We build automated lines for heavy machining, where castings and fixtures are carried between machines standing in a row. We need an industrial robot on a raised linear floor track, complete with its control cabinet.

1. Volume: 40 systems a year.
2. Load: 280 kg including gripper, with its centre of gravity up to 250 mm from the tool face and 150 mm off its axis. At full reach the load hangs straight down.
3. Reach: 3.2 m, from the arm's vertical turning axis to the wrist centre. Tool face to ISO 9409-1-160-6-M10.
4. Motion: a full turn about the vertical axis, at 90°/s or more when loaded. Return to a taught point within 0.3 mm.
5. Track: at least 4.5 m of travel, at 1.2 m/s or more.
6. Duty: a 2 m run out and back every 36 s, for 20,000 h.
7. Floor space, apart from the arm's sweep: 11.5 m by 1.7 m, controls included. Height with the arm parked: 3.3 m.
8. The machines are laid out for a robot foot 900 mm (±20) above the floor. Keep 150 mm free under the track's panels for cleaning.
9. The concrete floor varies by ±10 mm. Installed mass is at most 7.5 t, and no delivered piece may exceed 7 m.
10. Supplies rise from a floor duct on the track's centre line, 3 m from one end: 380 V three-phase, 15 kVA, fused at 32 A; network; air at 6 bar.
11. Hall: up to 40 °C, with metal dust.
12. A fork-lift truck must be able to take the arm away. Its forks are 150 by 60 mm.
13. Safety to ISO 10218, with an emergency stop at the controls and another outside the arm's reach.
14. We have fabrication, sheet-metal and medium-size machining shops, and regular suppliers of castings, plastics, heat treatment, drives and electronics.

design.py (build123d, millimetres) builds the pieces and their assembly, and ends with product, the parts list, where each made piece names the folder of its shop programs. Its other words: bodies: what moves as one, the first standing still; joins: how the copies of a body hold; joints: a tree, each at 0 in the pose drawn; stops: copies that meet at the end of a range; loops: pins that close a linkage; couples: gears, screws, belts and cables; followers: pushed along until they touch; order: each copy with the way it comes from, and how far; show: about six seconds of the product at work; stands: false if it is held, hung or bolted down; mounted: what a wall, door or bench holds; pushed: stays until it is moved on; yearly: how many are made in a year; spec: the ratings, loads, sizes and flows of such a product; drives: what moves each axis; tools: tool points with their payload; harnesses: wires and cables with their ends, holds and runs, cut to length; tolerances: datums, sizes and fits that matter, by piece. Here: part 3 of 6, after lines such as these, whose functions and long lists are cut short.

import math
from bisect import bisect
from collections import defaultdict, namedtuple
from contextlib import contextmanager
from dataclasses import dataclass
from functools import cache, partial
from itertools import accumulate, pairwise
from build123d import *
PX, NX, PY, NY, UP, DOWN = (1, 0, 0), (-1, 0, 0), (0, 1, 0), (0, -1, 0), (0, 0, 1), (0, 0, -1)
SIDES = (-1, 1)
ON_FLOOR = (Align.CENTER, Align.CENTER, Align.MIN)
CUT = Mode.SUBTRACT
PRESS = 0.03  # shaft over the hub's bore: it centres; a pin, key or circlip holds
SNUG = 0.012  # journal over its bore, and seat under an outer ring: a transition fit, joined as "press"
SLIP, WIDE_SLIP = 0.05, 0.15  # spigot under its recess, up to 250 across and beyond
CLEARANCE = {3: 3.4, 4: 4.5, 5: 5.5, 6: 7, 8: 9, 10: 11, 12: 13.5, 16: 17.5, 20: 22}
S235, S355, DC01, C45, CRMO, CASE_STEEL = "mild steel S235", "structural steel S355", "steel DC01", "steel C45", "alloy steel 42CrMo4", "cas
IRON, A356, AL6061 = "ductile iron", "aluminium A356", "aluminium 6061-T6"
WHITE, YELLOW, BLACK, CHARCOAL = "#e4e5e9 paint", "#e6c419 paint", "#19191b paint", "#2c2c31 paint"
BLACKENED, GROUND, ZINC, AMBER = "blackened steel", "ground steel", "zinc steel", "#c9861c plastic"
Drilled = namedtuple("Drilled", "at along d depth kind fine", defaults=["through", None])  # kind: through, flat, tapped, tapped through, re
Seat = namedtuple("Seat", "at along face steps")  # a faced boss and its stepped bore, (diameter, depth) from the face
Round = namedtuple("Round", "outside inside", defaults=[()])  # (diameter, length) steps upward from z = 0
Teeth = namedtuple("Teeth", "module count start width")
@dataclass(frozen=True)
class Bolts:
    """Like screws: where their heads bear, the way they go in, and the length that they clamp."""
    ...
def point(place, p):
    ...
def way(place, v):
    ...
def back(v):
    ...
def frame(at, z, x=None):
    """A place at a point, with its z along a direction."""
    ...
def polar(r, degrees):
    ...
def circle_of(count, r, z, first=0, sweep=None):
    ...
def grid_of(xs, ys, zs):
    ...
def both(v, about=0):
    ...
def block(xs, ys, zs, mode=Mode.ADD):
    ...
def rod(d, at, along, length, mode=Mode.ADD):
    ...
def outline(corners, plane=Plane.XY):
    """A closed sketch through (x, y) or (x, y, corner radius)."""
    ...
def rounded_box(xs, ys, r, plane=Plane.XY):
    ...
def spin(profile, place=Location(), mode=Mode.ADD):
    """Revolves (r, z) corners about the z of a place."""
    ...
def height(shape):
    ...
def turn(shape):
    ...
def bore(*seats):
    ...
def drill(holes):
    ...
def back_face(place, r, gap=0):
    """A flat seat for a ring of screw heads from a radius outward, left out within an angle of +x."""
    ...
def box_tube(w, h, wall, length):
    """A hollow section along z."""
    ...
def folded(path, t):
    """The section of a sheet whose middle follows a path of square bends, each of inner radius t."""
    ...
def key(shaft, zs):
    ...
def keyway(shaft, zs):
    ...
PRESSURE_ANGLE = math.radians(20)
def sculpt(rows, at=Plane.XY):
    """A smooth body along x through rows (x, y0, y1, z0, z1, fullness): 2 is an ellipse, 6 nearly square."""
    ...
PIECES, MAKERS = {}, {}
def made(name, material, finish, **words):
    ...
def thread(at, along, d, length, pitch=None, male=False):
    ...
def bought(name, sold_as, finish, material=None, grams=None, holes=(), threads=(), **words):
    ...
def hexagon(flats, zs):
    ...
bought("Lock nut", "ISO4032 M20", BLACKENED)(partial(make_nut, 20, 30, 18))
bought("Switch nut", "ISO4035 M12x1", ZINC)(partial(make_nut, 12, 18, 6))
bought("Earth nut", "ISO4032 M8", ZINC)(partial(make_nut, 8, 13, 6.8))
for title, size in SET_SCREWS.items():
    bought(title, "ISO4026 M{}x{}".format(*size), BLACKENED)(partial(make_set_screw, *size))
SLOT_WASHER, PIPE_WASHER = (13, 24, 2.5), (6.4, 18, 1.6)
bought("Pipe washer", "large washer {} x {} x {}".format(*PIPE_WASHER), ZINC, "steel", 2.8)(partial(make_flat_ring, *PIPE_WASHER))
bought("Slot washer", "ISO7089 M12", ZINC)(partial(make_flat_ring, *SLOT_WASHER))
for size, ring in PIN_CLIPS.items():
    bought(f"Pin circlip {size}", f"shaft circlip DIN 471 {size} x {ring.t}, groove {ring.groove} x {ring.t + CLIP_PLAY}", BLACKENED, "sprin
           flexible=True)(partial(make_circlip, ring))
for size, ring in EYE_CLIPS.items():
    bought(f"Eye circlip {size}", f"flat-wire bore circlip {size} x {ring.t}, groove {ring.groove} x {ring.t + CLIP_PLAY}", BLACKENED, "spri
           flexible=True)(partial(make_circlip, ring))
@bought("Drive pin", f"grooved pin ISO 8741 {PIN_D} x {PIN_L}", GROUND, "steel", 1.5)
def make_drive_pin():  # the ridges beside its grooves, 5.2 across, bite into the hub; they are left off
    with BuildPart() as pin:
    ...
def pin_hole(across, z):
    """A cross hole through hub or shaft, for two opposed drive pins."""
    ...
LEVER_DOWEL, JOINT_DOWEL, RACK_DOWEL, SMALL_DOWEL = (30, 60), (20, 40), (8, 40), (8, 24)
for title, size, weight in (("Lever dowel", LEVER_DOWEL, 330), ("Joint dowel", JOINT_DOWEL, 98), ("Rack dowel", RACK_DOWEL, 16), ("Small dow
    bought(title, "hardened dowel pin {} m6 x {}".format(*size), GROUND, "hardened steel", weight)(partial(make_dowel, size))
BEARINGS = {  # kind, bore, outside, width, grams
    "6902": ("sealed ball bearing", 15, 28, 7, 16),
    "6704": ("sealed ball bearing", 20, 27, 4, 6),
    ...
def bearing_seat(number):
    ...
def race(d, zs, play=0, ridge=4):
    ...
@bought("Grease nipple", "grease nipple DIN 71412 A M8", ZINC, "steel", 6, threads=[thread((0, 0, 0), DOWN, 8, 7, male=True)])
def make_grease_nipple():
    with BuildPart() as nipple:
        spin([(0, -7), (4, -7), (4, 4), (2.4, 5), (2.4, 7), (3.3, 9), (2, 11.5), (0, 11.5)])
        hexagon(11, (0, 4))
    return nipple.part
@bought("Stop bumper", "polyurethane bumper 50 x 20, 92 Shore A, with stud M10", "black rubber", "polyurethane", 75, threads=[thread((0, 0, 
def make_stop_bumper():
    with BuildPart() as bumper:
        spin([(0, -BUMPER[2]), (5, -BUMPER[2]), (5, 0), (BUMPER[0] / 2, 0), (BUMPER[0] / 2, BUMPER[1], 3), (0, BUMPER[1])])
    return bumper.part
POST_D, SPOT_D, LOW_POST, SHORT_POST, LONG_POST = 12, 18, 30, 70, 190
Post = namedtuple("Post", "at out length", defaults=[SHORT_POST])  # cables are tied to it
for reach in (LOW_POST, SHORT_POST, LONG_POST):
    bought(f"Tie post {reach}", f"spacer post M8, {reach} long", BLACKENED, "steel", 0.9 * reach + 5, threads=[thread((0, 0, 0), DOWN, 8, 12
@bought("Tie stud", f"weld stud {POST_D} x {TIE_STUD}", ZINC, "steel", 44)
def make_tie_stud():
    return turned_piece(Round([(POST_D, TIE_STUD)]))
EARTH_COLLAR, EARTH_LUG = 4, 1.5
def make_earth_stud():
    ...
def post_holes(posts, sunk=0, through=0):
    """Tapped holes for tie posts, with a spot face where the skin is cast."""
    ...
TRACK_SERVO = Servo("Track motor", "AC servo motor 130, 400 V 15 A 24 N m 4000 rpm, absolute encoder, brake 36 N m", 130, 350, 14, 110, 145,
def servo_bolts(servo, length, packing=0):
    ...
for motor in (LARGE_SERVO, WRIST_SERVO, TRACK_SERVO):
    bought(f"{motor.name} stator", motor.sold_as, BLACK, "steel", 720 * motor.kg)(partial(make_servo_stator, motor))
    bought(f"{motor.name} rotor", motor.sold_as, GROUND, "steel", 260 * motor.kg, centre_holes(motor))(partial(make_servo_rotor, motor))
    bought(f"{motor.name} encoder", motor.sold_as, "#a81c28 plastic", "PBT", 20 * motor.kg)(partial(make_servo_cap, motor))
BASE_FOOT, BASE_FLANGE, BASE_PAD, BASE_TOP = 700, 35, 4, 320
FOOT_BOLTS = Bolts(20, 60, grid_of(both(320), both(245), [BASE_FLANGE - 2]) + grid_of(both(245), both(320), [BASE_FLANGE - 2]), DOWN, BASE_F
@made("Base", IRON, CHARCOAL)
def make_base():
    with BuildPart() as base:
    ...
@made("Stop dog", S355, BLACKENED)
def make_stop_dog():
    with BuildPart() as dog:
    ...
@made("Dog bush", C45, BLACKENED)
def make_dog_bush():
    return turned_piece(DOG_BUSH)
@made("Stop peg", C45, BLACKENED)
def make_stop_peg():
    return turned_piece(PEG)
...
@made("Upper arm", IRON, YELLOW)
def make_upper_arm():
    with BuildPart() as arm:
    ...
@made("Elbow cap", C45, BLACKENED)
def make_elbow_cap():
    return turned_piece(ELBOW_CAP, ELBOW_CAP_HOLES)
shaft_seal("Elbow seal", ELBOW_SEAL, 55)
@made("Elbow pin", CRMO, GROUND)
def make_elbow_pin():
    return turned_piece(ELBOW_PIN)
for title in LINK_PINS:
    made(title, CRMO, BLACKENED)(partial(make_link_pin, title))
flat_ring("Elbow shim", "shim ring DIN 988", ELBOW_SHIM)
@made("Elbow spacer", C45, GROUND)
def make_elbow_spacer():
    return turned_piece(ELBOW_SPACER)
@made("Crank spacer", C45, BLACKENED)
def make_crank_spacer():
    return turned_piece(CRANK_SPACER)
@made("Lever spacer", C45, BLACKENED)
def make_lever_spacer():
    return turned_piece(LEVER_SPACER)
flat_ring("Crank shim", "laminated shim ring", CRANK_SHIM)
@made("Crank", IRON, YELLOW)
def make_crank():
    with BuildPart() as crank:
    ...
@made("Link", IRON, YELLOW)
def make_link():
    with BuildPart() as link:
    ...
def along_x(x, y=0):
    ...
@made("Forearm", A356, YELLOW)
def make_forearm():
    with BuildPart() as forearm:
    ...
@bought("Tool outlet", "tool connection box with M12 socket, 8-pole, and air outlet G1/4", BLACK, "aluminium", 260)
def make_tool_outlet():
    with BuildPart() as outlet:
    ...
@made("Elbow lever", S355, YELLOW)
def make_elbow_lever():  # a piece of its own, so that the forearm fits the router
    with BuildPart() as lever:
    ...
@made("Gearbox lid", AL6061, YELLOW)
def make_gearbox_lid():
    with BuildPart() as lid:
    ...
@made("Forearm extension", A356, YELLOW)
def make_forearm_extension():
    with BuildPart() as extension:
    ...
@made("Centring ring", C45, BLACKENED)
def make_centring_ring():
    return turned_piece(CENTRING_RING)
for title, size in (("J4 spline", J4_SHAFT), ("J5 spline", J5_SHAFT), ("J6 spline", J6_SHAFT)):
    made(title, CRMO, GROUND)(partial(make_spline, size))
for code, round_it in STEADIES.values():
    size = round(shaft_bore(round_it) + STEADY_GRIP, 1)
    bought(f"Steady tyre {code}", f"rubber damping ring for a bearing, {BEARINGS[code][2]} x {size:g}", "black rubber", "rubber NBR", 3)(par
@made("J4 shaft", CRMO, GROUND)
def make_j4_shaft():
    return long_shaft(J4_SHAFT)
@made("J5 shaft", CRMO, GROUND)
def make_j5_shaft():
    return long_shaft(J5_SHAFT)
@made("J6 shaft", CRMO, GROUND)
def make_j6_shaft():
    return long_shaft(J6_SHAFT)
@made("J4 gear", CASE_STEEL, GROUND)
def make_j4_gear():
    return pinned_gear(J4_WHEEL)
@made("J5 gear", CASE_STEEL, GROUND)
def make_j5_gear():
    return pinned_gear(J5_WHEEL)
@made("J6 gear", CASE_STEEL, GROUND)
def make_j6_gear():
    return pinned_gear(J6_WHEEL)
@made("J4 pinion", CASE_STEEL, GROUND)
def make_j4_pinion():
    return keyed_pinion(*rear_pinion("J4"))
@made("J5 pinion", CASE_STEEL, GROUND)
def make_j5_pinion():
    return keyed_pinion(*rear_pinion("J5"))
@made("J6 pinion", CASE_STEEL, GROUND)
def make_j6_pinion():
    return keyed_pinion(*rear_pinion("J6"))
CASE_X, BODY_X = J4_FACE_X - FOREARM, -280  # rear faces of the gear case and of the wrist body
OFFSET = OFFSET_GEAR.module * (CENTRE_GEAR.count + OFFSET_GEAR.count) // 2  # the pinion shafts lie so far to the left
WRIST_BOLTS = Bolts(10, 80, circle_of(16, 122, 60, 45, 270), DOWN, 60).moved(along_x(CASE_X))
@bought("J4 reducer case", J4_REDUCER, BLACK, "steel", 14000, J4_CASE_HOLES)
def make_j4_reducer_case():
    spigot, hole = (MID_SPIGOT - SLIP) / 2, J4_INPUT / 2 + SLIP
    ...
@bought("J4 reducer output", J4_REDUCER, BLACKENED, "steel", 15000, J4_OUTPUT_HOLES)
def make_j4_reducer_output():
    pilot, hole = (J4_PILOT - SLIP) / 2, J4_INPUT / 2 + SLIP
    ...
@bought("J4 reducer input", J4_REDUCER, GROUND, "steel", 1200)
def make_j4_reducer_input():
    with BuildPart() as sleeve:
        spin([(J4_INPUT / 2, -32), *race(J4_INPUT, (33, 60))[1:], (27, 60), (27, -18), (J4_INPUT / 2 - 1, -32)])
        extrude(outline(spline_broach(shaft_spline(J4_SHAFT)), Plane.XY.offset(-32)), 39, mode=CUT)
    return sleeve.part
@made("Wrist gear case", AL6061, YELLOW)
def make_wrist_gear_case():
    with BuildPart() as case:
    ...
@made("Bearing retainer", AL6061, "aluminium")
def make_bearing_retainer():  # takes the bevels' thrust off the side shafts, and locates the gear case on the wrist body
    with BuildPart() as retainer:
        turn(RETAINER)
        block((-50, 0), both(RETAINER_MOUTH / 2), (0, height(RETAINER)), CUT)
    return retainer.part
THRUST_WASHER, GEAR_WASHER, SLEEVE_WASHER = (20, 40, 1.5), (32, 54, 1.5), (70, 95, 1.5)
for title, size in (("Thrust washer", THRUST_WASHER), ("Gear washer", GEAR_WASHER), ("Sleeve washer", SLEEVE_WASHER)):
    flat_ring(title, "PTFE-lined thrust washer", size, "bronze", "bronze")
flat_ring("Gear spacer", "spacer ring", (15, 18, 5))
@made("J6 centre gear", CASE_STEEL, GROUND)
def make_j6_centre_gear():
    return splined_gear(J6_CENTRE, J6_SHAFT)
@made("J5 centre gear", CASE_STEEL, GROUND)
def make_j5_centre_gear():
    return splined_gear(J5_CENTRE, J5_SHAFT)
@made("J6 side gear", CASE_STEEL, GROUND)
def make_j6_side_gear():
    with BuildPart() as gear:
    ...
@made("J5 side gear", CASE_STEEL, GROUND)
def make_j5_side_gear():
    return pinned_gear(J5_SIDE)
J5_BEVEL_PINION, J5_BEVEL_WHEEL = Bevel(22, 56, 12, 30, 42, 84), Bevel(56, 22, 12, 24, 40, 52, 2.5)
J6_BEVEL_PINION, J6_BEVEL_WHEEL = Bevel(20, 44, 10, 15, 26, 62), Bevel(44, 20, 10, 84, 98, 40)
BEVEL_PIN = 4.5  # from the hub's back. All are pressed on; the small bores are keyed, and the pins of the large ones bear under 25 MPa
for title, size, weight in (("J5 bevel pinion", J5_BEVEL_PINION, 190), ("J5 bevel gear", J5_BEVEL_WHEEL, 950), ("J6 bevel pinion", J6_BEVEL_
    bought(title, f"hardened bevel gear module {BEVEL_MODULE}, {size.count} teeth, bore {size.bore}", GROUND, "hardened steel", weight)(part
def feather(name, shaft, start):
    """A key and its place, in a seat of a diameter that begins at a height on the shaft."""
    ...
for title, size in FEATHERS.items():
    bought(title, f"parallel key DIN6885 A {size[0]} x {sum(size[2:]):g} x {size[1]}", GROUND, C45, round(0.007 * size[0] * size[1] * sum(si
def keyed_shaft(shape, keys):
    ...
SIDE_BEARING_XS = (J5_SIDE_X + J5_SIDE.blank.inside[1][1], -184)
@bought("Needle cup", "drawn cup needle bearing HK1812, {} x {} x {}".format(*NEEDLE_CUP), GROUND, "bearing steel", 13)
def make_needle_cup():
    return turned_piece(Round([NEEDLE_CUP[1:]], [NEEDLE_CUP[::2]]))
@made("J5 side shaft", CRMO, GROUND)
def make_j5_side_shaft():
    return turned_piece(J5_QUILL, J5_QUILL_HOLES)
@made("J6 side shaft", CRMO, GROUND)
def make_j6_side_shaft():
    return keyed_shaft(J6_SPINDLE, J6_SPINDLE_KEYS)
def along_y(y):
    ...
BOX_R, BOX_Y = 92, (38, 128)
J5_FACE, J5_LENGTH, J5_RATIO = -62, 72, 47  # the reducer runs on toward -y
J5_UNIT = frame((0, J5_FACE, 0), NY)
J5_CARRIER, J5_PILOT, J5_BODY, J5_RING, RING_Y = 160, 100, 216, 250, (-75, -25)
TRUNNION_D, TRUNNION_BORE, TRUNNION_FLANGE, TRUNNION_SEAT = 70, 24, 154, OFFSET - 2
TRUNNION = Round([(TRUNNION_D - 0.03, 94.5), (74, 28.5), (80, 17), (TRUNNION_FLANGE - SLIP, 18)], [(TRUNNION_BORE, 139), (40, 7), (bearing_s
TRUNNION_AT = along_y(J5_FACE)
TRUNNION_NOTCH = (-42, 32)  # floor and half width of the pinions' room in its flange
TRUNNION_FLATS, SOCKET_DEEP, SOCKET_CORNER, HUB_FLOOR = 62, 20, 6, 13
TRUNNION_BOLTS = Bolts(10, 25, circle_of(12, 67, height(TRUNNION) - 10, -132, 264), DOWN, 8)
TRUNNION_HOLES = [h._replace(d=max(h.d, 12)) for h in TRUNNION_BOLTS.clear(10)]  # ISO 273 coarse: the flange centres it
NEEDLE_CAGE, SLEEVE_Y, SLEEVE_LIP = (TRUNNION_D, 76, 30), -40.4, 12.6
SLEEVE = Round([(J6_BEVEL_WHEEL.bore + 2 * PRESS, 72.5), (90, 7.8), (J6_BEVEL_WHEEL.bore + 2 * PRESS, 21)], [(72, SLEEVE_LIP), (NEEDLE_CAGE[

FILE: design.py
SLEEVE_HOLES = [h._replace(depth=7) for apex in (0, OFFSET) for h in pin_hole(J6_BEVEL_WHEEL.bore, apex - J6_BEVEL_WHEEL.mounting + BEVEL_PIN - SLEEVE_Y)]
CARRIER_HUB = Round([(J5_PILOT - SLIP, HUB_FLOOR), (156, SOCKET_DEEP)], [(TRUNNION_BORE, HUB_FLOOR), (TRUNNION_FLATS - 2, SOCKET_DEEP)])
CARRIER_HUB_AT = along_y(J5_FACE - HUB_FLOOR)
HUB_BOLTS = Bolts(12, 35, circle_of(6, 23.5, -HUB_FLOOR, 30), UP, HUB_FLOOR)
CARRIER_BOLTS = Bolts(10, 70, circle_of(12, 64, 54, 15), DOWN, 54)
J5_CASE_BOLTS = Bolts(8, 45, circle_of(16, 116, 39, 11.25), DOWN, 39 - J5_FACE + RING_Y[0])
J5_COVER = Round([(246, 10), (214, 28)], [(196, 28), (0, 10)])
J5_COVER_AT = J5_UNIT * Pos(0, 0, 48)
J5_COVER_BOLTS = Bolts(6, 16, circle_of(8, 115, 5, 22.5), DOWN, 5)
J5_COVER_PORTS = [Drilled((x, 0, height(J5_COVER)), DOWN, 8, 10, "tapped through") for x in (0, 64)]
J5_COVER_HOLES = J5_COVER_BOLTS.clear(5) + J5_COVER_PORTS
J5_INPUT_D, J5_INPUT_END = 18, -122
J5_CROSS_SHAFT = Round([(J5_INPUT_D + SNUG, 34), (23, 166), (29, 6), (25 + SNUG, 24), (J5_BEVEL_WHEEL.bore + PRESS, 23.8), (THRUST_WASHER[0], 1.6)])
J5_CROSS_KEYS = [feather("Cross shaft key", J5_INPUT_D, 0), feather("Bevel gear key", J5_BEVEL_WHEEL.bore, 230)]
J5_WHEEL_BACK = OFFSET + J5_BEVEL_WHEEL.mounting
BOX_MOUTH = TRUNNION_FLANGE + 4
BOX_COVER = Round([(BOX_MOUTH - SLIP, 4), (2 * BOX_R - 1, 8), (146, 6)], [(46, 9.6), (0, 8.4)])
BOX_COVER_AT = along_y(BOX_Y[1] - 4)
BOX_COVER_BOLTS = Bolts(5, 16, circle_of(6, 85, 8, 30), DOWN, 4)
BOX_COVER_PORTS = [Drilled((x, 0, height(BOX_COVER)), DOWN, 8, height(BOX_COVER), "tapped through") for x in (35, -35)]
BOX_COVER_HOLES = BOX_COVER_BOLTS.clear(4) + BOX_COVER_PORTS


def drive_hexagon(flats):
    return outline([(*polar(flats / math.sqrt(3), 30 + 60 * k), SOCKET_CORNER) for k in range(6)])


@made("Trunnion", CRMO, GROUND)
def make_trunnion():
    with BuildPart() as trunnion:
        turn(TRUNNION)
        extrude(rounded_box((-120, TRUNNION_NOTCH[0]), both(TRUNNION_NOTCH[1]), 12, Plane.XY.offset(height(TRUNNION))), -19, mode=CUT)
        with BuildSketch():
            Circle(TRUNNION_D)
            add(drive_hexagon(TRUNNION_FLATS + 2 * PRESS), mode=CUT)
        extrude(amount=SOCKET_DEEP + 0.3, mode=CUT)
        drill(TRUNNION_HOLES + HUB_BOLTS.tapped())
    return trunnion.part


@made("Bevel sleeve", CASE_STEEL, GROUND)
def make_bevel_sleeve():
    return turned_piece(SLEEVE, SLEEVE_HOLES)


@bought("Needle cage", "needle roller and cage assembly K {} x {} x {}".format(*NEEDLE_CAGE), GROUND, "bearing steel", 110)
def make_needle_cage():
    return turned_piece(Round([NEEDLE_CAGE[1:]], [NEEDLE_CAGE[::2]]))


CARRIER_HUB_HOLES = CARRIER_BOLTS.moved(CARRIER_HUB_AT.inverse() * J5_UNIT).tapped(SOCKET_DEEP) + HUB_BOLTS.moved(Pos(0, 0, HUB_FLOOR)).clear()


@made("Carrier hub", CRMO, GROUND)
def make_carrier_hub():
    with BuildPart() as hub:
        turn(CARRIER_HUB)
        extrude(Pos(0, 0, HUB_FLOOR) * drive_hexagon(TRUNNION_FLATS), SOCKET_DEEP, mode=CUT)
        drill(CARRIER_HUB_HOLES)
    return hub.part


@made("J5 cross shaft", CRMO, GROUND)
def make_j5_cross_shaft():
    return keyed_shaft(J5_CROSS_SHAFT, J5_CROSS_KEYS)


@made("J5 cover", AL6061, YELLOW)
def make_j5_cover():
    return turned_piece(J5_COVER, J5_COVER_HOLES)


@made("Bevel box cover", AL6061, YELLOW)
def make_bevel_box_cover():
    return turned_piece(BOX_COVER, BOX_COVER_HOLES)


J5_REDUCER = f"cycloidal reducer 160N, {J5_RATIO}:1, 1700 N m, turning case, with main bearings and seal"
J5_CASE_HOLES = J5_CASE_BOLTS.clear(9) + J5_COVER_BOLTS.moved(J5_UNIT.inverse() * J5_COVER_AT).tapped()


@bought("J5 reducer case", J5_REDUCER, BLACK, "steel", 12000, J5_CASE_HOLES)
def make_j5_reducer_case():
    body, ring, nose = (J5_BODY - SLIP) / 2, J5_FACE - RING_Y[0], (J5_COVER.inside[0][0] - SLIP) / 2
    with BuildPart() as case:
        spin([*race(J5_CARRIER, (0, J5_LENGTH), SLIP), (19, J5_LENGTH + 0.5), (19, J5_LENGTH + 3), (nose, J5_LENGTH + 3, 2), (nose, 48),
              (J5_RING / 2, 48, 1), (J5_RING / 2, ring), (body, ring), (body, 0, 1)])
        drill(J5_CASE_HOLES + [Drilled((x, y, J5_LENGTH + 3), DOWN, 18, 3) for x, y, _ in CARRIER_BOLTS.heads])
    return case.part


@bought("J5 reducer carrier", J5_REDUCER, BLACKENED, "steel", 8500)
def make_j5_reducer_carrier():
    with BuildPart() as carrier:
        spin([*race(J5_CARRIER, (0, J5_LENGTH)), *race(36, (26, J5_LENGTH), SLIP)[::-1], (J5_PILOT / 2, 26), (J5_PILOT / 2, 0)])
        split(bisect_by=Plane.XY.offset(J5_LENGTH - 1), keep=Keep.BOTTOM)
        drill(CARRIER_BOLTS.clear(18))
    return carrier.part

@bought("J5 reducer input", J5_REDUCER, GROUND, "steel", 300)
def make_j5_reducer_input():
    with BuildPart() as gear:
        spin([*race(36, (26, J5_LENGTH)), (J5_INPUT_D / 2, J5_LENGTH), (J5_INPUT_D / 2, 26)])
        keyway(J5_INPUT_D, (26, J5_LENGTH))
    return gear.part


WRIST_NECK = [(BODY_X + 8, -84, 120, -96, 96, 2.2), (-215, -34, 121, -72, 72, 2.5), (-165, 18, 122, -47, 47, 3), (-125, 35, 122, -44, 44, 3), (-80, 40, 122, -48, 48, 3), (-50, 46, 122, -56, 56, 3)]
WRIST_ROOM = [(BODY_X + 20, -56, 100, -72, 72, 2.3), (-215, -16, 100, -54, 54, 2.5), (-190, 10, 100, -42, 42, 2.7)]
WRIST_BLADE = [(BODY_X + 8, 40, 108, -70, 70, 3), (-205, 76, 124, -66, 66, 4), (-135, 96, 126, -66, 66, 4), (-60, 96, 126, -78, 78, 4), (-10, 92, 126, -86, 86, 4)]
HUB_BORE, J5_SEAL = 116, (120, 140, 7.5)
BOX_SEAT = Seat((0, BOX_Y[1], 0), NY, 2 * BOX_R, [(BOX_MOUTH, 28), (TRUNNION_FLANGE, BOX_Y[1] - TRUNNION_SEAT), (HUB_BORE, BOX_Y[1] - BOX_Y[0] - 2)])
BODY_SEAT = Seat((BODY_X, 0, 0), PX, 272, [(bearing_seat("6806"), BEARINGS["6806"][3]), (38, 21)])
SIDE_FLOOR = SIDE_BEARING_XS[1] + BEARINGS["6007"][3]
SIDE_SEAT = Seat((BODY_X, OFFSET, 0), PX, 0, [(bearing_seat("6007"), SIDE_FLOOR - BODY_X), (60.2, SIDE_FLOOR + 8 - BODY_X)])
SEAL_SEAT = Seat((0, BOX_Y[0], 0), PY, 160, [(J5_SEAL[1], 8)])
SIDE_PASSAGE = (64, (SIDE_FLOOR + 6, OFFSET, 0))  # cored: its diameter and start
WRIST_BODY_BACK = (along_x(CASE_X + WRIST_BOLTS.grip), 112, 45)
WRIST_BODY_HOLES = WRIST_BOLTS.clear(end=15) + TRUNNION_BOLTS.moved(TRUNNION_AT).tapped() + BOX_COVER_BOLTS.moved(BOX_COVER_AT).tapped()


@cache
def wrist_body_skin():
    with BuildPart() as skin:
        spin([(0, 0), (BODY_SEAT.face / 2, 0), (BODY_SEAT.face / 2, 16, 3), (0, 34)], along_x(BODY_X))
        add(sculpt(WRIST_NECK))
        add(sculpt(WRIST_BLADE))
        spin([(0, BOX_Y[0]), (SEAL_SEAT.face / 2 - 2, BOX_Y[0]), (BOX_R, BOX_Y[0] + 30, 15), (BOX_R, BOX_Y[1]), (0, BOX_Y[1])], along_y(0))
    return skin.part


@made("Wrist body", A356, YELLOW)
def make_wrist_body():
    with BuildPart() as body:
        add(wrist_body_skin())
        add(sculpt(WRIST_ROOM), mode=CUT)
        rod(*SIDE_PASSAGE, PX, 140, CUT)
        bore(BOX_SEAT, SEAL_SEAT, BODY_SEAT, SIDE_SEAT)
        back_face(*WRIST_BODY_BACK)
        drill(WRIST_BODY_HOLES)
    return body.part


J6_FACE, J6_LENGTH, J6_RATIO = 146, 66, 75
J6_UNIT = along_x(J6_FACE)
J6_CASE, J6_OUTPUT, J6_PILOT, J6_INPUT = 220, 166, 120, 28
J6_CASE_BOLTS = Bolts(8, 60, circle_of(12, 99, 48, 15), DOWN, 48)
HUB_R, HUB_END = 68, BOX_Y[0] - 1
HUB_SEAT = Seat((0, HUB_END, 0), NY, 170, [(J5_SEAL[0] - 3 * PRESS, 8), (HUB_BORE, HUB_END - RING_Y[0] - 35)])
SEAL_RACE = Round([(J5_SEAL[0], 16.5)], [(114, 16.5)])
HOUSING_DRUM = [(0, RING_Y[0]), (126, RING_Y[0]), (126, RING_Y[1] - 2, 6), (113, RING_Y[1], 4), (111, 4, 6), (HUB_R, 8, 8), (HUB_R, HUB_END), (0, HUB_END)]
HOUSING_FOOT = [(0, 40), (40, 40), (42, 106, 14), (108, 123, 4), (108, J6_FACE), (0, J6_FACE)]
HOUSING_WEB = [(40, -72, -28, -112, 112, 4), (90, -72, -22, -98, 98, 4), (J6_FACE - 6, -72, 4, -84, 84, 4)]
J5_SEAT = Seat((0, RING_Y[0], 0), PY, J5_RING + 4, [(J5_BODY, J5_FACE - RING_Y[0] + 0.5), (164, 36)])
J6_SEAT = Seat((J6_FACE, 0, 0), NX, 216, [(J6_PILOT, 7), (60, J6_FACE - 36)])
WRIST_PORT = Drilled((0, -52, -HOUSING_DRUM[1][0]), UP, 12, 45, "tapped through")  # lets the old grease out of the bevel room
WRIST_HOUSING_HOLES = [*J5_CASE_BOLTS.moved(J5_UNIT).tapped(), *J6_CASE_BOLTS.moved(J6_UNIT).tapped(), WRIST_PORT]


@cache
def wrist_housing_skin():
    with BuildPart() as skin:
        spin(HOUSING_DRUM, along_y(0))
        spin(HOUSING_FOOT, along_x(0))
        add(sculpt(HOUSING_WEB))
        split(bisect_by=Plane.YZ.offset(J6_FACE), keep=Keep.BOTTOM)
    return skin.part


@made("Wrist housing", A356, YELLOW)
def make_wrist_housing():
    with BuildPart() as housing:
        add(wrist_housing_skin())
        for seat in (J5_SEAT, HUB_SEAT):
            rod(seat.face, seat.at, back(seat.along), 40, CUT)
        bore(J5_SEAT, HUB_SEAT, J6_SEAT)
        drill(WRIST_HOUSING_HOLES)
    return housing.part


@made("Seal race", C45, GROUND)
def make_seal_race():  # hardened and plunge-ground for the lip of the J5 seal
    return turned_piece(SEAL_RACE)


shaft_seal("J5 seal", J5_SEAL, 45)
J6_REDUCER = f"cycloidal reducer 100N, {J6_RATIO}:1, 1000 N m, with main bearings and seal"
FLANGE_AT = J6_UNIT * Pos(0, 0, J6_LENGTH)
TOOL_FLANGE = Round([(170, 6), (236, 16), (200, 6)], [(80, 20), (100, 8)])  # ISO 9409-1-160-6-M10
FLANGE_BOLTS = Bolts(10, 35, circle_of(12, 62, 17, 15), DOWN, 17)
FLANGE_HOLES = FLANGE_BOLTS.clear(11) + [Drilled(p, DOWN, 10, 16, "tapped") for p in circle_of(6, 80, height(TOOL_FLANGE), 30)]
FLANGE_DOWEL = Drilled((80, 0, height(TOOL_FLANGE)), DOWN, 10, 13, "reamed")
J6_OUTPUT_HOLES = FLANGE_BOLTS.moved(Pos(0, 0, J6_LENGTH)).tapped()


@bought("J6 reducer case", J6_REDUCER, BLACK, "steel", 7500)
def make_j6_reducer_case():
    pilot, hole = (J6_PILOT - SLIP) / 2, J6_INPUT / 2 + SLIP
    with BuildPart() as case:
        spin([(hole, -6), (pilot, -6, 1), (pilot, 0), (J6_CASE / 2, 0), (J6_CASE / 2, 56, 3), *race(J6_OUTPUT, (14, 56), SLIP)[::-1], (hole, 14)])
        drill(J6_CASE_BOLTS.clear(8))
    return case.part


@bought("J6 reducer output", J6_REDUCER, BLACKENED, "steel", 6200, J6_OUTPUT_HOLES)
def make_j6_reducer_output():
    pilot, hole = (TOOL_FLANGE.inside[0][0] - SLIP) / 2, J6_INPUT / 2 + SLIP
    with BuildPart() as output:
        spin([(0, 40.1), (hole, 40.1), (hole, 15), (J6_OUTPUT / 2, 15), *race(J6_OUTPUT, (14, 56))[1:-1], (J6_OUTPUT / 2, J6_LENGTH), (pilot, J6_LENGTH),
              (pilot, J6_LENGTH + 6, 1), (0, J6_LENGTH + 6)])
        drill(J6_OUTPUT_HOLES)
    return output.part


@bought("J6 reducer input", J6_REDUCER, GROUND, "steel", 500)
def make_j6_reducer_input():
    shoulder = J6_BEVEL_PINION.mounting - J6_FACE
    with BuildPart() as shaft:
        rod(J6_INPUT, (0, 0, 40), DOWN, 40 - shoulder)
        rod(J6_BEVEL_PINION.bore + PRESS, (0, 0, shoulder), DOWN, 16)
        key(J6_BEVEL_PINION.bore, (shoulder - 15, shoulder))
    return shaft.part


@made("Tool flange", C45, BLACKENED)
def make_tool_flange():
    return turned_piece(TOOL_FLANGE, [*FLANGE_HOLES, FLANGE_DOWEL])


# ================================================================ THE TRACK, in its own frame: x across, y along from the near end plate

BED_L, BED_HALF, BED_JOINT = 9645, 570, 3650
GAUGE = 490  # rails and beams, from the middle
BEAM, BEAM_TOP = (160, 200, 8), 860
BEAM_UNDER = BEAM_TOP - BEAM[1]
END_T, CAP_T = 25, 20
SECTIONS = {"short": (END_T, BED_JOINT), "long": (BED_JOINT, BED_L - END_T)}
FEET = {"short": [280 + 1035 * k for k in range(4)], "long": [BED_L - 280 - 1090 * k for k in range(5, -1, -1)]}
ALL_FEET = FEET["short"] + FEET["long"]
LEG = (200, 180, 6)
LEG_X = BED_HALF - LEG[0] / 2
FOOT_Z, FOOT_T, FOOT_TOE, GUSSET_T = 75, 20, 660, 10
SKIRT_Z, SEAM_Z, COVER_Z, COVER_LIP, SHEET = 205, 765, 1017, 62, 2
FLOOR_PLATE, FLOOR_PLATE_X, JACK_X, JACK_PITCH = (165, 310, 25), 662, 618, 58
ANCHORS = [(20, y) for y in both(122)]
CROSS, CROSS_TOP, TIE_TOP = (100, 100, 5), 798, 400
PANELS = {"short": 1775, "long": 2015}
SEAMS = list(accumulate([END_T, *[PANELS["short"]] * 2, *[PANELS["long"]] * 3]))
SKIRT_POST = (100, 50, 6)
# No machine here can mill the welded bed. So, once it is levelled, the seats of rails and rack are cast on its pads in steel-filled epoxy, under
# a ground master that is set by laser. The layer takes up 3 of bow either way, and bears 28 MPa of the 160 that it can
PAD_X, PAD_T, BEDDING = (380, 520), 20, 5
PAD_TOP = BEAM_TOP + PAD_T + BEDDING

# Size 45 roller rail and flanged block
RAIL_W, RAIL_H, RAIL_L, RAIL_PITCH, RAIL_Y = 45, 38, 3110, 52.5, 157
RAIL_WAIST = 32
RAIL_YS = [RAIL_Y + k * RAIL_L for k in range(3)]
RAIL_BOLTS = Bolts(12, 45, [(0, 32.5 + k * RAIL_PITCH, RAIL_H - 17) for k in range(59)], DOWN, RAIL_H - 17 + BEDDING)
BLOCK_W, BLOCK_L, BLOCK_H = 120, 153.2, 60
BLOCK_BODY, BLOCK_FLANGE, BLOCK_GAP = (84, 106), 15, 8  # the steel body across and along, between its end caps; its height over the seat
BLOCK_PATTERN = grid_of(both(50), both(40), [0])
# Module 4 rack on the left pad
RACK_TEETH, RACK_SIZE, RACK_BACK, RACK_Y = 80, 39, -424, 1000
TRACK_PINION = Teeth(4, 20, 0, 38)
RACK_PITCH = math.pi * TRACK_PINION.module
RACK_L = RACK_TEETH * RACK_PITCH
RACK_PLACES = [Pos(RACK_BACK, RACK_Y + k * RACK_L, PAD_TOP) for k in range(6)]
RACK_BOLTS = Bolts(8, 50, [(14, (k + 0.5) * RACK_L / 8, 30) for k in range(8)], DOWN, 30 + BEDDING)
RACK_DOWELS = [(14, RACK_L * k / 8, -BEDDING) for k in (1, 7)]  # the pad is reamed through the rack's own holes, once the lengths are set to pitch
PAD_LAND = (sum(PAD_X) / 2 - GAUGE + RAIL_W / 2, sum(PAD_X) / 2 + RACK_BACK)  # master rail and rack lie against it; the carriage aligns the right rail

DECK_Z, DECK_T, DECK_HALF, DECK_Y = PAD_TOP + BLOCK_H, 40, GAUGE + 72, (1250, 2750)
DECK_TOP = DECK_Z + DECK_T
SEAT_Z, ARM_Y = 905, 1690
PLATFORM_T, PLATFORM_END = 20, 5315
BLOCK_YS, PLATFORM_BLOCK_YS = (1510, 2130), (3000, 5100)  # all stay 55 or more inside the rails' ends with the buffers squeezed by 85
BUFFER, BUFFER_Z = (125, 125), 955
STRIKER, STRIKER_Z, STRIKER_Y = (126, 118, 15), 893, 1300  # deck and seat stop short of the end plate with the buffers fully squeezed
TRAVEL = (-1100, 4100)
ARM = Pos(0, ARM_Y, SEAT_Z) * Rot(0, 0, -90)
FAR_END = Pos(0, BED_L, 0) * Rot(0, 0, 180)
ENDS = [Location(), FAR_END]

SWITCH_Y, SWITCH_GAP, SWITCH_PITCH = 2560, 2, 1  # the gap is set on the thread, and locked
SWITCHES = [(388 + 15 * k, SWITCH_Y + 50 * k) for k in range(3)]  # near limit, home, far limit
CAM = (12, 160, 15)
CAM_PLACES = [Pos(x, y + at, PAD_TOP) for (x, y), at in zip(SWITCHES, (TRAVEL[0] - CAM[1] / 2 - 8, 0, TRAVEL[1] + CAM[1] / 2 + 8))]
CAM_BOLTS = Bolts(4, 25, grid_of([0], both(55), [CAM[2] - 5]), DOWN, CAM[2] - 5 + BEDDING)
CAM_HOLES = CAM_BOLTS.clear(5, end=CAM_BOLTS.grip - BEDDING)

# ---------------------------------------------------------------- bed

END_BOLTS = Bolts(20, 40, grid_of([s * x for s in SIDES for x in both(34, GAUGE)], [5], both(50, BEAM_UNDER + BEAM[1] / 2)), PY, END_T - 5)
BUFFER_BOLTS = Bolts(20, 40, grid_of(both(GAUGE), [5], [BUFFER_Z]), PY, END_T - 5)
JOINT_PATTERN = [(-115, 60), (-115, -40), (-75, -135), (0, -135)]  # on the right flange, from the beam's middle
JOINT_BOLTS = Bolts(20, 60, [(s * (GAUGE + x), BED_JOINT - CAP_T, BEAM_UNDER + BEAM[1] / 2 + z) for s in SIDES for x, z in JOINT_PATTERN], PY, 2 * CAP_T)
HOLD_BOLTS = Bolts(20, 130, grid_of([JACK_X], both(JACK_PITCH), [FOOT_Z + FOOT_T]), DOWN, FOOT_Z + FOOT_T - FLOOR_PLATE[2])  # studs: a foot is set 15 up or down
JACK_BOLTS = Bolts(20, 110, [(JACK_X, 0, FLOOR_PLATE[2] + 110)], DOWN, FLOOR_PLATE[2] + 110 - FOOT_Z - FOOT_T)
SKIRT_START = FEET["short"][0] - LEG[1] / 2 - SHEET
SKIRT_ROWS, COVER_ROWS, PANEL_EDGE = (262, 465, 515, 740), (792, 842), 25
SKIRT_STAY = 75  # a post stands so far past the middle of each skirt
END_SKIRT_BOLTS = Bolts(6, 12, grid_of(both(540), [SKIRT_START], (262, 600)), PY, SHEET, True)


def cover_screws(y0, y1):
    return [(y, z) for y in (y0 + PANEL_EDGE + 5, (y0 + y1) / 2, y1 - PANEL_EDGE - 5) for z in COVER_ROWS]


def skirt_screws(y0, y1):
    a, b = max(y0, SKIRT_START) + PANEL_EDGE, min(y1, BED_L - SKIRT_START) - PANEL_EDGE
    tabs = [y for y in (y0 + PANEL_EDGE + 5, y1 - PANEL_EDGE - 5) if not a < y < b]
    return [(y, z) for y in (a, b) for z in SKIRT_ROWS] + [(y, SKIRT_ROWS[-1]) for y in tabs] + [((y0 + y1) / 2 + SKIRT_STAY + PANEL_EDGE, z) for z in SKIRT_ROWS[::3]]


def side_bolts(screws, side=1):
    return Bolts(6, 12, [(side * (BED_HALF + SHEET), y, z) for span in pairwise(SEAMS) for y, z in screws(*span)], (-side, 0, 0), SHEET, True)


def beam_place(length, side):
    return frame((side * GAUGE, SECTIONS[length][0] + CAP_T, BEAM_UNDER + BEAM[1] / 2), PY)


def beam_length(length):
    return SECTIONS[length][1] - SECTIONS[length][0] - 2 * CAP_T


def beam_holes(length, side):
    y0, y1 = SECTIONS[length]
    return [h for screws in (cover_screws, skirt_screws)
            for h in side_bolts(screws, side).only(lambda x, y, z: y0 < y < y1 and z > BEAM_UNDER).moved(beam_place(length, side).inverse()).tapped(BEAM[2] + 2)]


def make_beam(length, side):
    with BuildPart() as beam:
        box_tube(*BEAM, beam_length(length))
        drill(beam_holes(length, side))
    return beam.part


def pad_place(length, side):
    return Pos(side * sum(PAD_X) / 2, sum(SECTIONS[length]) / 2, BEAM_TOP)


def on_pads(bolts):
    """The middle rails bridge the bed's joint, where one of their holes has no pad under it and takes no screw."""
    return bolts.only(lambda x, y, z: abs(y - BED_JOINT) > CAP_T)


def pad_holes(length, side):
    y0, y1 = SECTIONS[length]
    sets = [on_pads(RAIL_BOLTS.moved(Pos(side * GAUGE, y, PAD_TOP))) for y in RAIL_YS] + [RACK_BOLTS.moved(p) for p in RACK_PLACES] + [CAM_BOLTS.moved(p) for p in CAM_PLACES]
    dowels = [Drilled(point(place, p), DOWN, RACK_DOWEL[0], PAD_T + 2, "reamed") for place in RACK_PLACES for p in RACK_DOWELS]
    holes = [h for bolts in sets for h in bolts.tapped(PAD_T)] + dowels
    return shifted([h for h in holes if y0 < h.at[1] < y1 and h.at[0] * side > 0], pad_place(length, side))


def make_pad(length, side):
    with BuildPart() as pad:
        Box(PAD_X[1] - PAD_X[0], beam_length(length), PAD_T, align=ON_FLOOR)
        drill(pad_holes(length, side))
    return pad.part


def make_bedding(length, side):
    with BuildPart() as bedding:
        block(both((PAD_X[1] - PAD_X[0]) / 2), both(beam_length(length) / 2), (PAD_T, PAD_T + BEDDING))
        if side < 0:
            block(PAD_LAND, both(beam_length(length) / 2), (PAD_T, PAD_T + 2 * BEDDING))
        drill([Drilled(hole.at, UP, CLEARANCE[hole.d], BEDDING) for hole in pad_holes(length, side)])
    return bedding.part


HANDS = {-1: "left", 1: "right"}
for span in SECTIONS:
    for hand in SIDES:
        made(f"Beam {span} {HANDS[hand]}", S355, WHITE)(partial(make_beam, span, hand))
        made(f"Pad {span} {HANDS[hand]}", S355, WHITE)(partial(make_pad, span, hand))
        bought(f"Bedding {span} {HANDS[hand]}", "steel-filled epoxy resin for guideway seats", "#55575c plastic", "epoxy resin",
               round(beam_length(span) * (2.1 if hand < 0 else 1.6)))(partial(make_bedding, span, hand))

CAP_HOLES = [Drilled(p, DOWN, 20, CAP_T, "tapped through") for p in grid_of(both(34), both(50), [CAP_T])]


def flat_piece(corners, t, holes=(), windows=()):
    with BuildPart() as plate:
        extrude(outline(corners), t)
        for window in windows:
            extrude(window, t, mode=CUT)
        drill(holes)
    return plate.part


def oblong(xs, ys, r=0):
    return [(x, y, r) if r else (x, y) for x, y in ((xs[0], ys[0]), (xs[1], ys[0]), (xs[1], ys[1]), (xs[0], ys[1]))]


def pierced(points, d, t):
    return [Drilled((x, y, t), DOWN, d, t) for x, y in points]


@made("Beam cap", S355, WHITE)
def make_beam_cap():
    return flat_piece(oblong(both(BEAM[0] / 2), both(BEAM[1] / 2), 12), CAP_T, CAP_HOLES)


JOINT_DOWEL_HOLE = Drilled((-115, 10, CAP_T), DOWN, JOINT_DOWEL[0], CAP_T + 2, "reamed")  # through both flanges, with the seats in line


@made("Joint flange", S235, WHITE)
def make_joint_flange():
    return flat_piece(oblong((-145, BEAM[0] / 2), (-165, BEAM[1] / 2 - 4), 12), CAP_T, pierced([*JOINT_PATTERN, (0, 0)], CLEARANCE[20], CAP_T) + [JOINT_DOWEL_HOLE])


LEG_L = BEAM_UNDER - GUSSET_T - FOOT_Z - FOOT_T
END_LEG_HOLES = [Drilled((x, y, z - FOOT_Z - FOOT_T), into, 6, LEG[2] + 2, "tapped through") for s in SIDES
                 for x, y, into, rows in ((LEG[0] / 2, s * (LEG[1] / 2 + SHEET - PANEL_EDGE), NX, SKIRT_ROWS[:3]),
                                          (END_SKIRT_BOLTS.heads[-1][0] - LEG_X, s * LEG[1] / 2, (0, -s, 0), [p[2] for p in END_SKIRT_BOLTS.heads[:2]])) for z in rows]
SKIRT_POST_Z = SKIRT_Z + 25
SKIRT_POST_HOLES = [Drilled((x, SKIRT_POST[1] / 2, z - SKIRT_POST_Z), NY, 6, SKIRT_POST[2] + 2, "tapped through") for x in both(PANEL_EDGE) for z in SKIRT_ROWS[:3]]
TUBES = {}  # section, length, holes


def make_tube(name):
    size, length, holes = TUBES[name]
    with BuildPart() as tube:
        box_tube(*size, length)
        drill(holes)
    return tube.part


def sawn_tube(name, size, length, holes=()):
    TUBES[name] = size, length, holes
    made(name, S235, WHITE)(partial(make_tube, name))


sawn_tube("Bed leg", LEG, LEG_L)
sawn_tube("End leg", LEG, LEG_L, END_LEG_HOLES)
sawn_tube("Cross member", CROSS, 2 * GAUGE - BEAM[0])
sawn_tube("Leg tie", CROSS, 2 * LEG_X - LEG[0])
sawn_tube("Skirt post", SKIRT_POST, BEAM_UNDER - GUSSET_T - SKIRT_POST_Z, SKIRT_POST_HOLES)
FOOT_AT = Pos(LEG_X, 0, FOOT_Z)
FOOT_HOLES = JACK_BOLTS.moved(FOOT_AT.inverse()).tapped(FOOT_T)
FLOOR_PLATE_AT = Pos(FLOOR_PLATE_X, 0, 0)
FLOOR_PLATE_HOLES = HOLD_BOLTS.moved(FLOOR_PLATE_AT.inverse()).tapped(FLOOR_PLATE[2])


@made("Sole plate", S235, WHITE, threads=[thread(*hole[:4]) for hole in FOOT_HOLES])
def make_sole_plate():
    return flat_piece(oblong((-LEG[0] / 2, FOOT_TOE - LEG_X), both(LEG[1] / 2 + GUSSET_T), 3), FOOT_T,
                      FOOT_HOLES + HOLD_BOLTS.moved(FOOT_AT.inverse()).clear(end=FOOT_T) + pierced([(0, 0)], 22, FOOT_T))


@made("Leg cap", S235, WHITE)
def make_leg_cap():
    return flat_piece(oblong(both(LEG[0] / 2), both(LEG[1] / 2), 1.5 * LEG[2]), GUSSET_T)


@made("Post cap", S235, WHITE)
def make_post_cap():  # carries a skirt post out past the beam's round corner
    return flat_piece(oblong(both(BEAM[0] / 2), both(SKIRT_POST[0] / 2), 1.5 * SKIRT_POST[2]), GUSSET_T)


@made("Gusset", S235, WHITE)
def make_gusset():
    high = SKIRT_Z - FOOT_Z - FOOT_T - 1
    return flat_piece([(-LEG[0] / 2, 0), (FOOT_TOE - LEG_X - 3, 0), (FOOT_TOE - LEG_X - 3, 8), (LEG[0] / 2, high), (-LEG[0] / 2, high)], GUSSET_T)


@made("Floor plate", S235, "#77736c paint")
def make_floor_plate():
    return flat_piece(oblong(both(FLOOR_PLATE[0] / 2), both(FLOOR_PLATE[1] / 2), 18), FLOOR_PLATE[2], FLOOR_PLATE_HOLES + pierced(ANCHORS, CLEARANCE[20], FLOOR_PLATE[2]))


@bought("Levelling screw", f"ISO4017 M{JACK_BOLTS.size}x{JACK_BOLTS.length}", BLACKENED)
def make_levelling_screw():
    r, length = JACK_BOLTS.size / 2, JACK_BOLTS.length
    with BuildPart() as screw:
        hexagon(30, (0, 12.5))
        spin([(0, 0), (15, 0), (18, 2.4), (18, 10.1), (15, 12.5), (0, 12.5)], mode=Mode.INTERSECT)
        spin([(0, -length), (r - 0.6, -length), (r, 0.6 - length), (r, 0), (0, 0)])
    return screw.part


@bought("Foot stud", f"threaded stud DIN 976 M20 x {HOLD_BOLTS.length}, 10.9, thread lock", BLACKENED, "steel", 270, threads=[thread((0, 0, 0), UP, 20, HOLD_BOLTS.length, male=True)])
def make_foot_stud():
    return turned_piece(Round([(HOLD_BOLTS.size, HOLD_BOLTS.length)]))


@bought("Anchor stud", "chemical anchor stud M20", ZINC, "steel", 120, threads=[thread((0, 0, 0), UP, 20, 50, male=True)])
def make_anchor_stud():  # the length in the concrete is left off
    return turned_piece(Round([(20, 50)]))


END_NOTCH = (372, 178, 786)  # half widths at the top and at the floor, and the floor's height
END_Z = (660, 1032)
END_PLATE_AT = frame((0, END_T, END_Z[0]), NY)
END_PLATE_SPOTS = [h._replace(d=40) for bolts in (END_BOLTS, BUFFER_BOLTS) for h in bolts.moved(END_PLATE_AT.inverse()).clear(5) if h.kind == "flat"]
END_PLATE_HOLES = [Drilled((s * x, 1003 - END_Z[0], END_T), DOWN, 8, END_T) for s in SIDES for x in (500, 530)]


@made("End plate", S355, WHITE)
def make_end_plate():
    high, floor = END_Z[1] - END_Z[0], END_NOTCH[2] - END_Z[0]
    right = [(BED_HALF + SHEET, 0, 5), (BED_HALF + SHEET, high, 15), (END_NOTCH[0], high, 15), (END_NOTCH[1], floor, 15)]
    screws = [h for bolts in (END_BOLTS, BUFFER_BOLTS) for h in bolts.moved(END_PLATE_AT.inverse()).clear(start=-5)]
    return flat_piece(right + [(-x, z, r) for x, z, r in right[::-1]], END_T, END_PLATE_SPOTS + screws + END_PLATE_HOLES)


BUFFER_HOLES = [Drilled((0, 0, 0), UP, 20, 26, "tapped")]


@bought("Buffer", "polyurethane buffer 125 x 125 with steel insert M20, 3 kJ", AMBER, "polyurethane", 1600, BUFFER_HOLES)
def make_buffer():
    with BuildPart() as buffer:
        spin([(0, 0), (BUFFER[0] / 2, 0), (BUFFER[0] / 2, BUFFER[1], 12), (0, BUFFER[1])])
        drill(BUFFER_HOLES)
    return buffer.part


# The stop station stands on the far end plate, beyond the arm's reach
STATION, STATION_STUDS = (200, 100, 80), both(118)
STATION_AT = frame((0, BED_L + EARTH_COLLAR, 724), PY)
bought("Mounting stud", "collared weld stud M8 x 16", ZINC, "steel", 14, threads=[thread((0, 0, EARTH_COLLAR), UP, 8, 16, male=True)])(make_earth_stud)

bought("Mounting nut", "ISO4032 M8", ZINC)(MAKERS["Earth nut"])


@bought("Stop station", "control station 24 V with two-channel emergency stop, and sockets for guard interlock and teach pendant", YELLOW, "aluminium", 1400)
def make_stop_station():
    with BuildPart() as station:
        extrude(rounded_box(both(STATION[0] / 2), both(STATION[1] / 2), 8), STATION[2])
        extrude(rounded_box(both(STATION[0] / 2 + 32), both(20), 6), 4)
        spin([(0, 0), (15, 0), (15, 7), (20, 7), (20, 24, 4), (0, 24)], Pos(-55, 0, STATION[2]))
        for x in (10, 60):
            rod(28, (x, 0, STATION[2]), UP, 16)
        drill(pierced([(x, 0) for x in STATION_STUDS], CLEARANCE[8], 4))
    return station.part


# Covers lie along their own z from their middle, with x outward and y up from the seam
COVER_FOLD = [(SHEET / 2, 0.5), (SHEET / 2, COVER_Z - SEAM_Z - SHEET / 2), (SHEET - COVER_LIP, COVER_Z - SEAM_Z - SHEET / 2)]


def make_rail_cover(length):
    half = PANELS[length] / 2
    with BuildPart() as cover:
        extrude(folded(COVER_FOLD, SHEET), half - 0.5, both=True)
        drill([Drilled((SHEET, z - SEAM_Z, y), NX, CLEARANCE[6], SHEET) for y, z in cover_screws(-half, half)])
    return cover.part


SKIRTS = {"Skirt near": [0], "Skirt short": [1], "Skirt long": [2, 3], "Skirt far": [4]}  # the bays that each covers


def make_skirt(name):
    y0, y1 = SEAMS[SKIRTS[name][0]:][:2]
    a, b, tab, top = 0.5, y1 - y0 - 0.5, END_Z[0] - SKIRT_Z, SEAM_Z - SKIRT_Z - 0.5
    start = [(a, tab), (SKIRT_START - y0, tab), (SKIRT_START - y0, 0)] if y0 < SKIRT_START else [(a, 0)]
    end = [(BED_L - SKIRT_START - y0, 0), (BED_L - SKIRT_START - y0, tab), (b, tab)] if y1 > BED_L - SKIRT_START else [(b, 0)]
    return flat_piece([(a, top), *start, *end, (b, top)], SHEET, pierced([(y - y0, z - SKIRT_Z) for y, z in skirt_screws(y0, y1)], CLEARANCE[6], SHEET))


for span in PANELS:
    made(f"Rail cover {span}", DC01, WHITE)(partial(make_rail_cover, span))
for title in SKIRTS:
    made(title, DC01, WHITE)(partial(make_skirt, title))


@made("End skirt", DC01, WHITE)
def make_end_skirt():
    return flat_piece(oblong(both(BED_HALF), (0, BEAM_UNDER - SKIRT_Z - 0.5)), SHEET, pierced([(x, z - SKIRT_Z) for x, _, z in END_SKIRT_BOLTS.heads], CLEARANCE[6], SHEET))


# ---------------------------------------------------------------- guides and rack

GUIDE = "heavy profile rail and carriage roller 45, flanged, with top oil port, 92.6 kN"


def rail_section(play):
    w, n, h = RAIL_W / 2 + play, RAIL_WAIST / 2 + play, RAIL_H
    half = [(w, 0), (w, 0.45 * h + play), (n, 0.58 * h + play), (n, 0.68 * h - play), (w, 0.8 * h - play), (w, h + play)]
    return outline(half + [(-x, z) for x, z in half[::-1]], Plane.XZ)


@bought("Rail", GUIDE, GROUND, "bearing steel", 31100)
def make_rail():
    with BuildPart() as rail:
        extrude(rail_section(0), -RAIL_L)
        drill(RAIL_BOLTS.clear(17))
    return rail.part


BLOCK_HOLES = [Drilled((x, y, BLOCK_H), DOWN, 12, BLOCK_FLANGE, "tapped through") for x, y, _ in BLOCK_PATTERN]


@bought("Runner block", GUIDE, GROUND, "bearing steel", 3430, BLOCK_HOLES)
def make_runner_block():
    with BuildPart() as runner:
        block(both(BLOCK_W / 2), both(BLOCK_BODY[1] / 2), (BLOCK_H - BLOCK_FLANGE, BLOCK_H))
        block(both(BLOCK_BODY[0] / 2), both(BLOCK_BODY[1] / 2), (BLOCK_GAP, BLOCK_H))
        block(both(BLOCK_BODY[0] / 2 - 1), both(BLOCK_L / 2), (BLOCK_GAP, BLOCK_H - 3))
        extrude(rail_section(0.03), BLOCK_L, both=True, mode=CUT)
        drill([*BLOCK_HOLES, Drilled((0, 0, BLOCK_H), DOWN, 3, BLOCK_H - RAIL_H)])
    return runner.part


@bought("Rack", f"hardened and ground rack module {TRACK_PINION.module}, 39 x 39, {RACK_TEETH} teeth", BLACKENED, C45, 10500)
def make_rack():
    m, line = TRACK_PINION.module, RACK_SIZE - TRACK_PINION.module
    half = lambda h: RACK_PITCH / 4 - h * math.tan(PRESSURE_ANGLE)
    tooth = [(line + h, sign * half(h)) for sign, hs in ((-1, (-1.25 * m, m)), (1, (m, -1.25 * m))) for h in hs]
    teeth = [(x, y + (k + 0.5) * RACK_PITCH) for k in range(RACK_TEETH) for x, y in tooth]
    holes = RACK_BOLTS.clear(RACK_SIZE + BEDDING - RACK_BOLTS.grip) + pierced([p[:2] for p in RACK_DOWELS], RACK_DOWEL[0], RACK_SIZE)
    return flat_piece([(0, 0), (line - 1.25 * m, 0), *teeth, (line - 1.25 * m, RACK_L), (0, RACK_L)], RACK_SIZE, holes)


@made("Switch cam", S235, ZINC)
def make_switch_cam():
    return flat_piece(oblong(both(CAM[0] / 2), both(CAM[1] / 2)), CAM[2], CAM_HOLES)


SWITCH_L = 100
SWITCH_Z = PAD_TOP + CAM[2] + SWITCH_GAP


@bought("Limit switch", "inductive proximity switch M12 x 1, long body, 4 mm, PNP 24 V, NO and NC outputs, M8 socket", "nickel", "brass", 45,
        threads=[thread((0, 0, 0), UP, 12, SWITCH_L - 8, SWITCH_PITCH, True)])
def make_limit_switch():
    return turned_piece(Round([(12, SWITCH_L - 8), (8, 8)]))


# ---------------------------------------------------------------- carriage

SEAT_HALF, SEAT_BAR, SEAT_T = BASE_FOOT / 2 + 6, (70, DECK_Z - SEAT_Z), 40
DECK_FILLET, WELD_LAND = 25, 12  # the arm's load passes the deck's two inside corners, which run out so far short of the strikers
SEAT_BAR_YS = both(SEAT_HALF + SEAT_BAR[0] / 2, ARM_Y)
SEAT_BOLTS = Bolts(20, 110, grid_of([s * x for s in SIDES for x in (185, 250, 315)], SEAT_BAR_YS, [SEAT_Z - SEAT_T]), UP, SEAT_T + SEAT_BAR[1])
DECK_BOLTS = Bolts(12, 60, [(s * GAUGE + x, at + y, DECK_TOP) for s in SIDES for at in BLOCK_YS for x, y, _ in BLOCK_PATTERN], DOWN, DECK_T)
PLATFORM_BOLTS = Bolts(12, 40, [(s * GAUGE + x, at + y, DECK_Z + PLATFORM_T) for s in SIDES for at in PLATFORM_BLOCK_YS for x, y, _ in BLOCK_PATTERN], DOWN, PLATFORM_T)
COUPLER = (470, 140, 20)
COUPLER_AT = Pos(0, DECK_Y[1], DECK_Z - COUPLER[2])
COUPLER_BOLTS = [Bolts(20, 40, grid_of([-200, 0, 200], [y], [DECK_Z - COUPLER[2]]), UP, COUPLER[2]) for y in both(36, DECK_Y[1])]
DRIVE_PLATE = (230, 230, 20)
DRIVE_X, DRIVE_Y = RACK_BACK + RACK_SIZE - TRACK_PINION.module + TRACK_PINION.module * TRACK_PINION.count / 2, RACK_Y + 119 * RACK_PITCH
DRIVE_AT = Pos(DRIVE_X, DRIVE_Y, DECK_TOP)
DRIVE_GRIP = DRIVE_PLATE[2] + SLOT_WASHER[2]
DRIVE_BOLTS = Bolts(12, 40, grid_of(both(92), both(92), [DRIVE_GRIP]), DOWN, DRIVE_GRIP)
TRACK_RATIO, TRACK_SHAFT, TRACK_PILOT, TRACK_BOX = 10, 40, 130, (142, 245)
TRACK_UNIT = DRIVE_AT * Pos(0, 0, DRIVE_PLATE[2])
TRACK_BOX_BOLTS = Bolts(10, 35, circle_of(4, 82.5, 18, 45), DOWN, 18)
TRACK_MOTOR = TRACK_UNIT * Pos(0, 0, TRACK_BOX[1]) * Rot(0, 0, 90)
TRACK_MOTOR_BOLTS = servo_bolts(TRACK_SERVO, 30).moved(TRACK_MOTOR)
TRACK_PINION_Z = PAD_TOP + 2
TRACK_PINION_BLANK = Round([(tip(TRACK_PINION), TRACK_PINION.width), (64, 22)], [(TRACK_SHAFT, TRACK_PINION.width + 22)])
PUMP_AT = Pos(-450, 2295, DECK_TOP)
PUMP_BOLTS = Bolts(8, 20, grid_of([0], both(68), [6]), DOWN, 6)
OILER_AT = (RACK_BACK + RACK_SIZE - 4, DRIVE_Y + 205, DECK_TOP)
BRACKET_HALF, BRACKET_T, BRACKET_BACK = 152, 5, 10
BRACKET_BOLTS = Bolts(12, 30, grid_of([-100, 0, 100], [DECK_Y[0] - BRACKET_BACK], [DECK_Z + DECK_T / 2]), PY, BRACKET_BACK)
DECK_POSTS = {name: Post((x, y, DECK_TOP), UP) for name, x, y in (
    ("deck front", 440, 1600), ("deck middle", 440, 2000), ("deck rear", 232, 2660), ("motors", 92, 2700), ("encoders", -84, 2700),
    ("track", -150, 2715), ("pump", -250, 2710), ("switches", 300, 2735))}
# One oil line runs from valve to valve; each meters its share down through the plate into a block, or onto the rack
BLOCK_TOPS = [(y, DECK_TOP) for y in BLOCK_YS] + [(y, DECK_Z + PLATFORM_T) for y in PLATFORM_BLOCK_YS]
OIL_POINTS = [*((-GAUGE, *at) for at in BLOCK_TOPS[:2]), OILER_AT, *((-GAUGE, *at) for at in BLOCK_TOPS[2:]), *((GAUGE, *at) for at in BLOCK_TOPS[::-1])]
OIL_HOLES = [Drilled(p, DOWN, 8, p[2] - DECK_Z, "tapped through") for p in OIL_POINTS]
OIL_POSTS = {f"oil {HANDS[side]} {k}": Post((side * x, y, DECK_Z + PLATFORM_T), UP, LOW_POST)
             for side in SIDES for k, (x, y) in enumerate(((GAUGE - 9, 3700), (GAUGE - 9, 4400), (380, PLATFORM_END - 20)), 1)}
BLOCK_STOPS = [Drilled((BLOCK_W / 2 + SMALL_DOWEL[0] / 2 - GAUGE, y, DECK_Z), UP, SMALL_DOWEL[0], 15, "reamed") for at, _ in BLOCK_TOPS for y in both(22, at)]  # align the master blocks
DECK_AT, PLATFORM_AT, SEAT_AT = Pos(0, DECK_Y[0], DECK_Z), Pos(0, DECK_Y[1], DECK_Z), Pos(0, ARM_Y, SEAT_Z - SEAT_T)


def shifted(holes, place):
    """Holes given in a link's frame, in the frame of a piece that stands at a place."""
    undo = place.inverse()
    return [h._replace(at=point(undo, h.at), along=way(undo, h.along)) for h in holes]


DECK_HOLES = shifted(SEAT_BOLTS.tapped(DECK_T) + DECK_BOLTS.clear() + COUPLER_BOLTS[0].tapped(DECK_T) + DRIVE_BOLTS.moved(DRIVE_AT).tapped()
                     + PUMP_BOLTS.moved(PUMP_AT).tapped() + BRACKET_BOLTS.tapped() + post_holes(DECK_POSTS)
                     + [Drilled((x, y, DECK_TOP), DOWN, 12, DECK_T, "tapped through", SWITCH_PITCH) for x, y in SWITCHES]
                     + [h for h in OIL_HOLES + BLOCK_STOPS if h.at[1] < DECK_Y[1]], DECK_AT)
SEAT_HOLES = shifted(SEAT_BOLTS.clear(end=SEAT_T) + FOOT_BOLTS.moved(ARM).tapped(SEAT_T), SEAT_AT)
SEAT_BAR_HOLES = pierced([(x, 0) for x, y, _ in SEAT_BOLTS.heads if y < ARM_Y], CLEARANCE[20], SEAT_BAR[1])
COUPLER_HOLES = shifted([h for bolts in COUPLER_BOLTS for h in bolts.clear()], COUPLER_AT)


def disc(d, at):
    with BuildSketch() as sketch:
        with Locations(at):
            Circle(d / 2)
    return sketch.sketch


@made("Buffer striker", S355, WHITE)
def make_buffer_striker():
    rail = RAIL_W / 2 + 4, PAD_TOP + RAIL_H + 4 - STRIKER_Z
    right = [(*rail, 4), (rail[0], 0, 4), (STRIKER[0] / 2, 0, 6), (STRIKER[0] / 2, STRIKER[1], 6)]
    return flat_piece(right + [(-x, z, r) for x, z, r in right[::-1]], STRIKER[2])
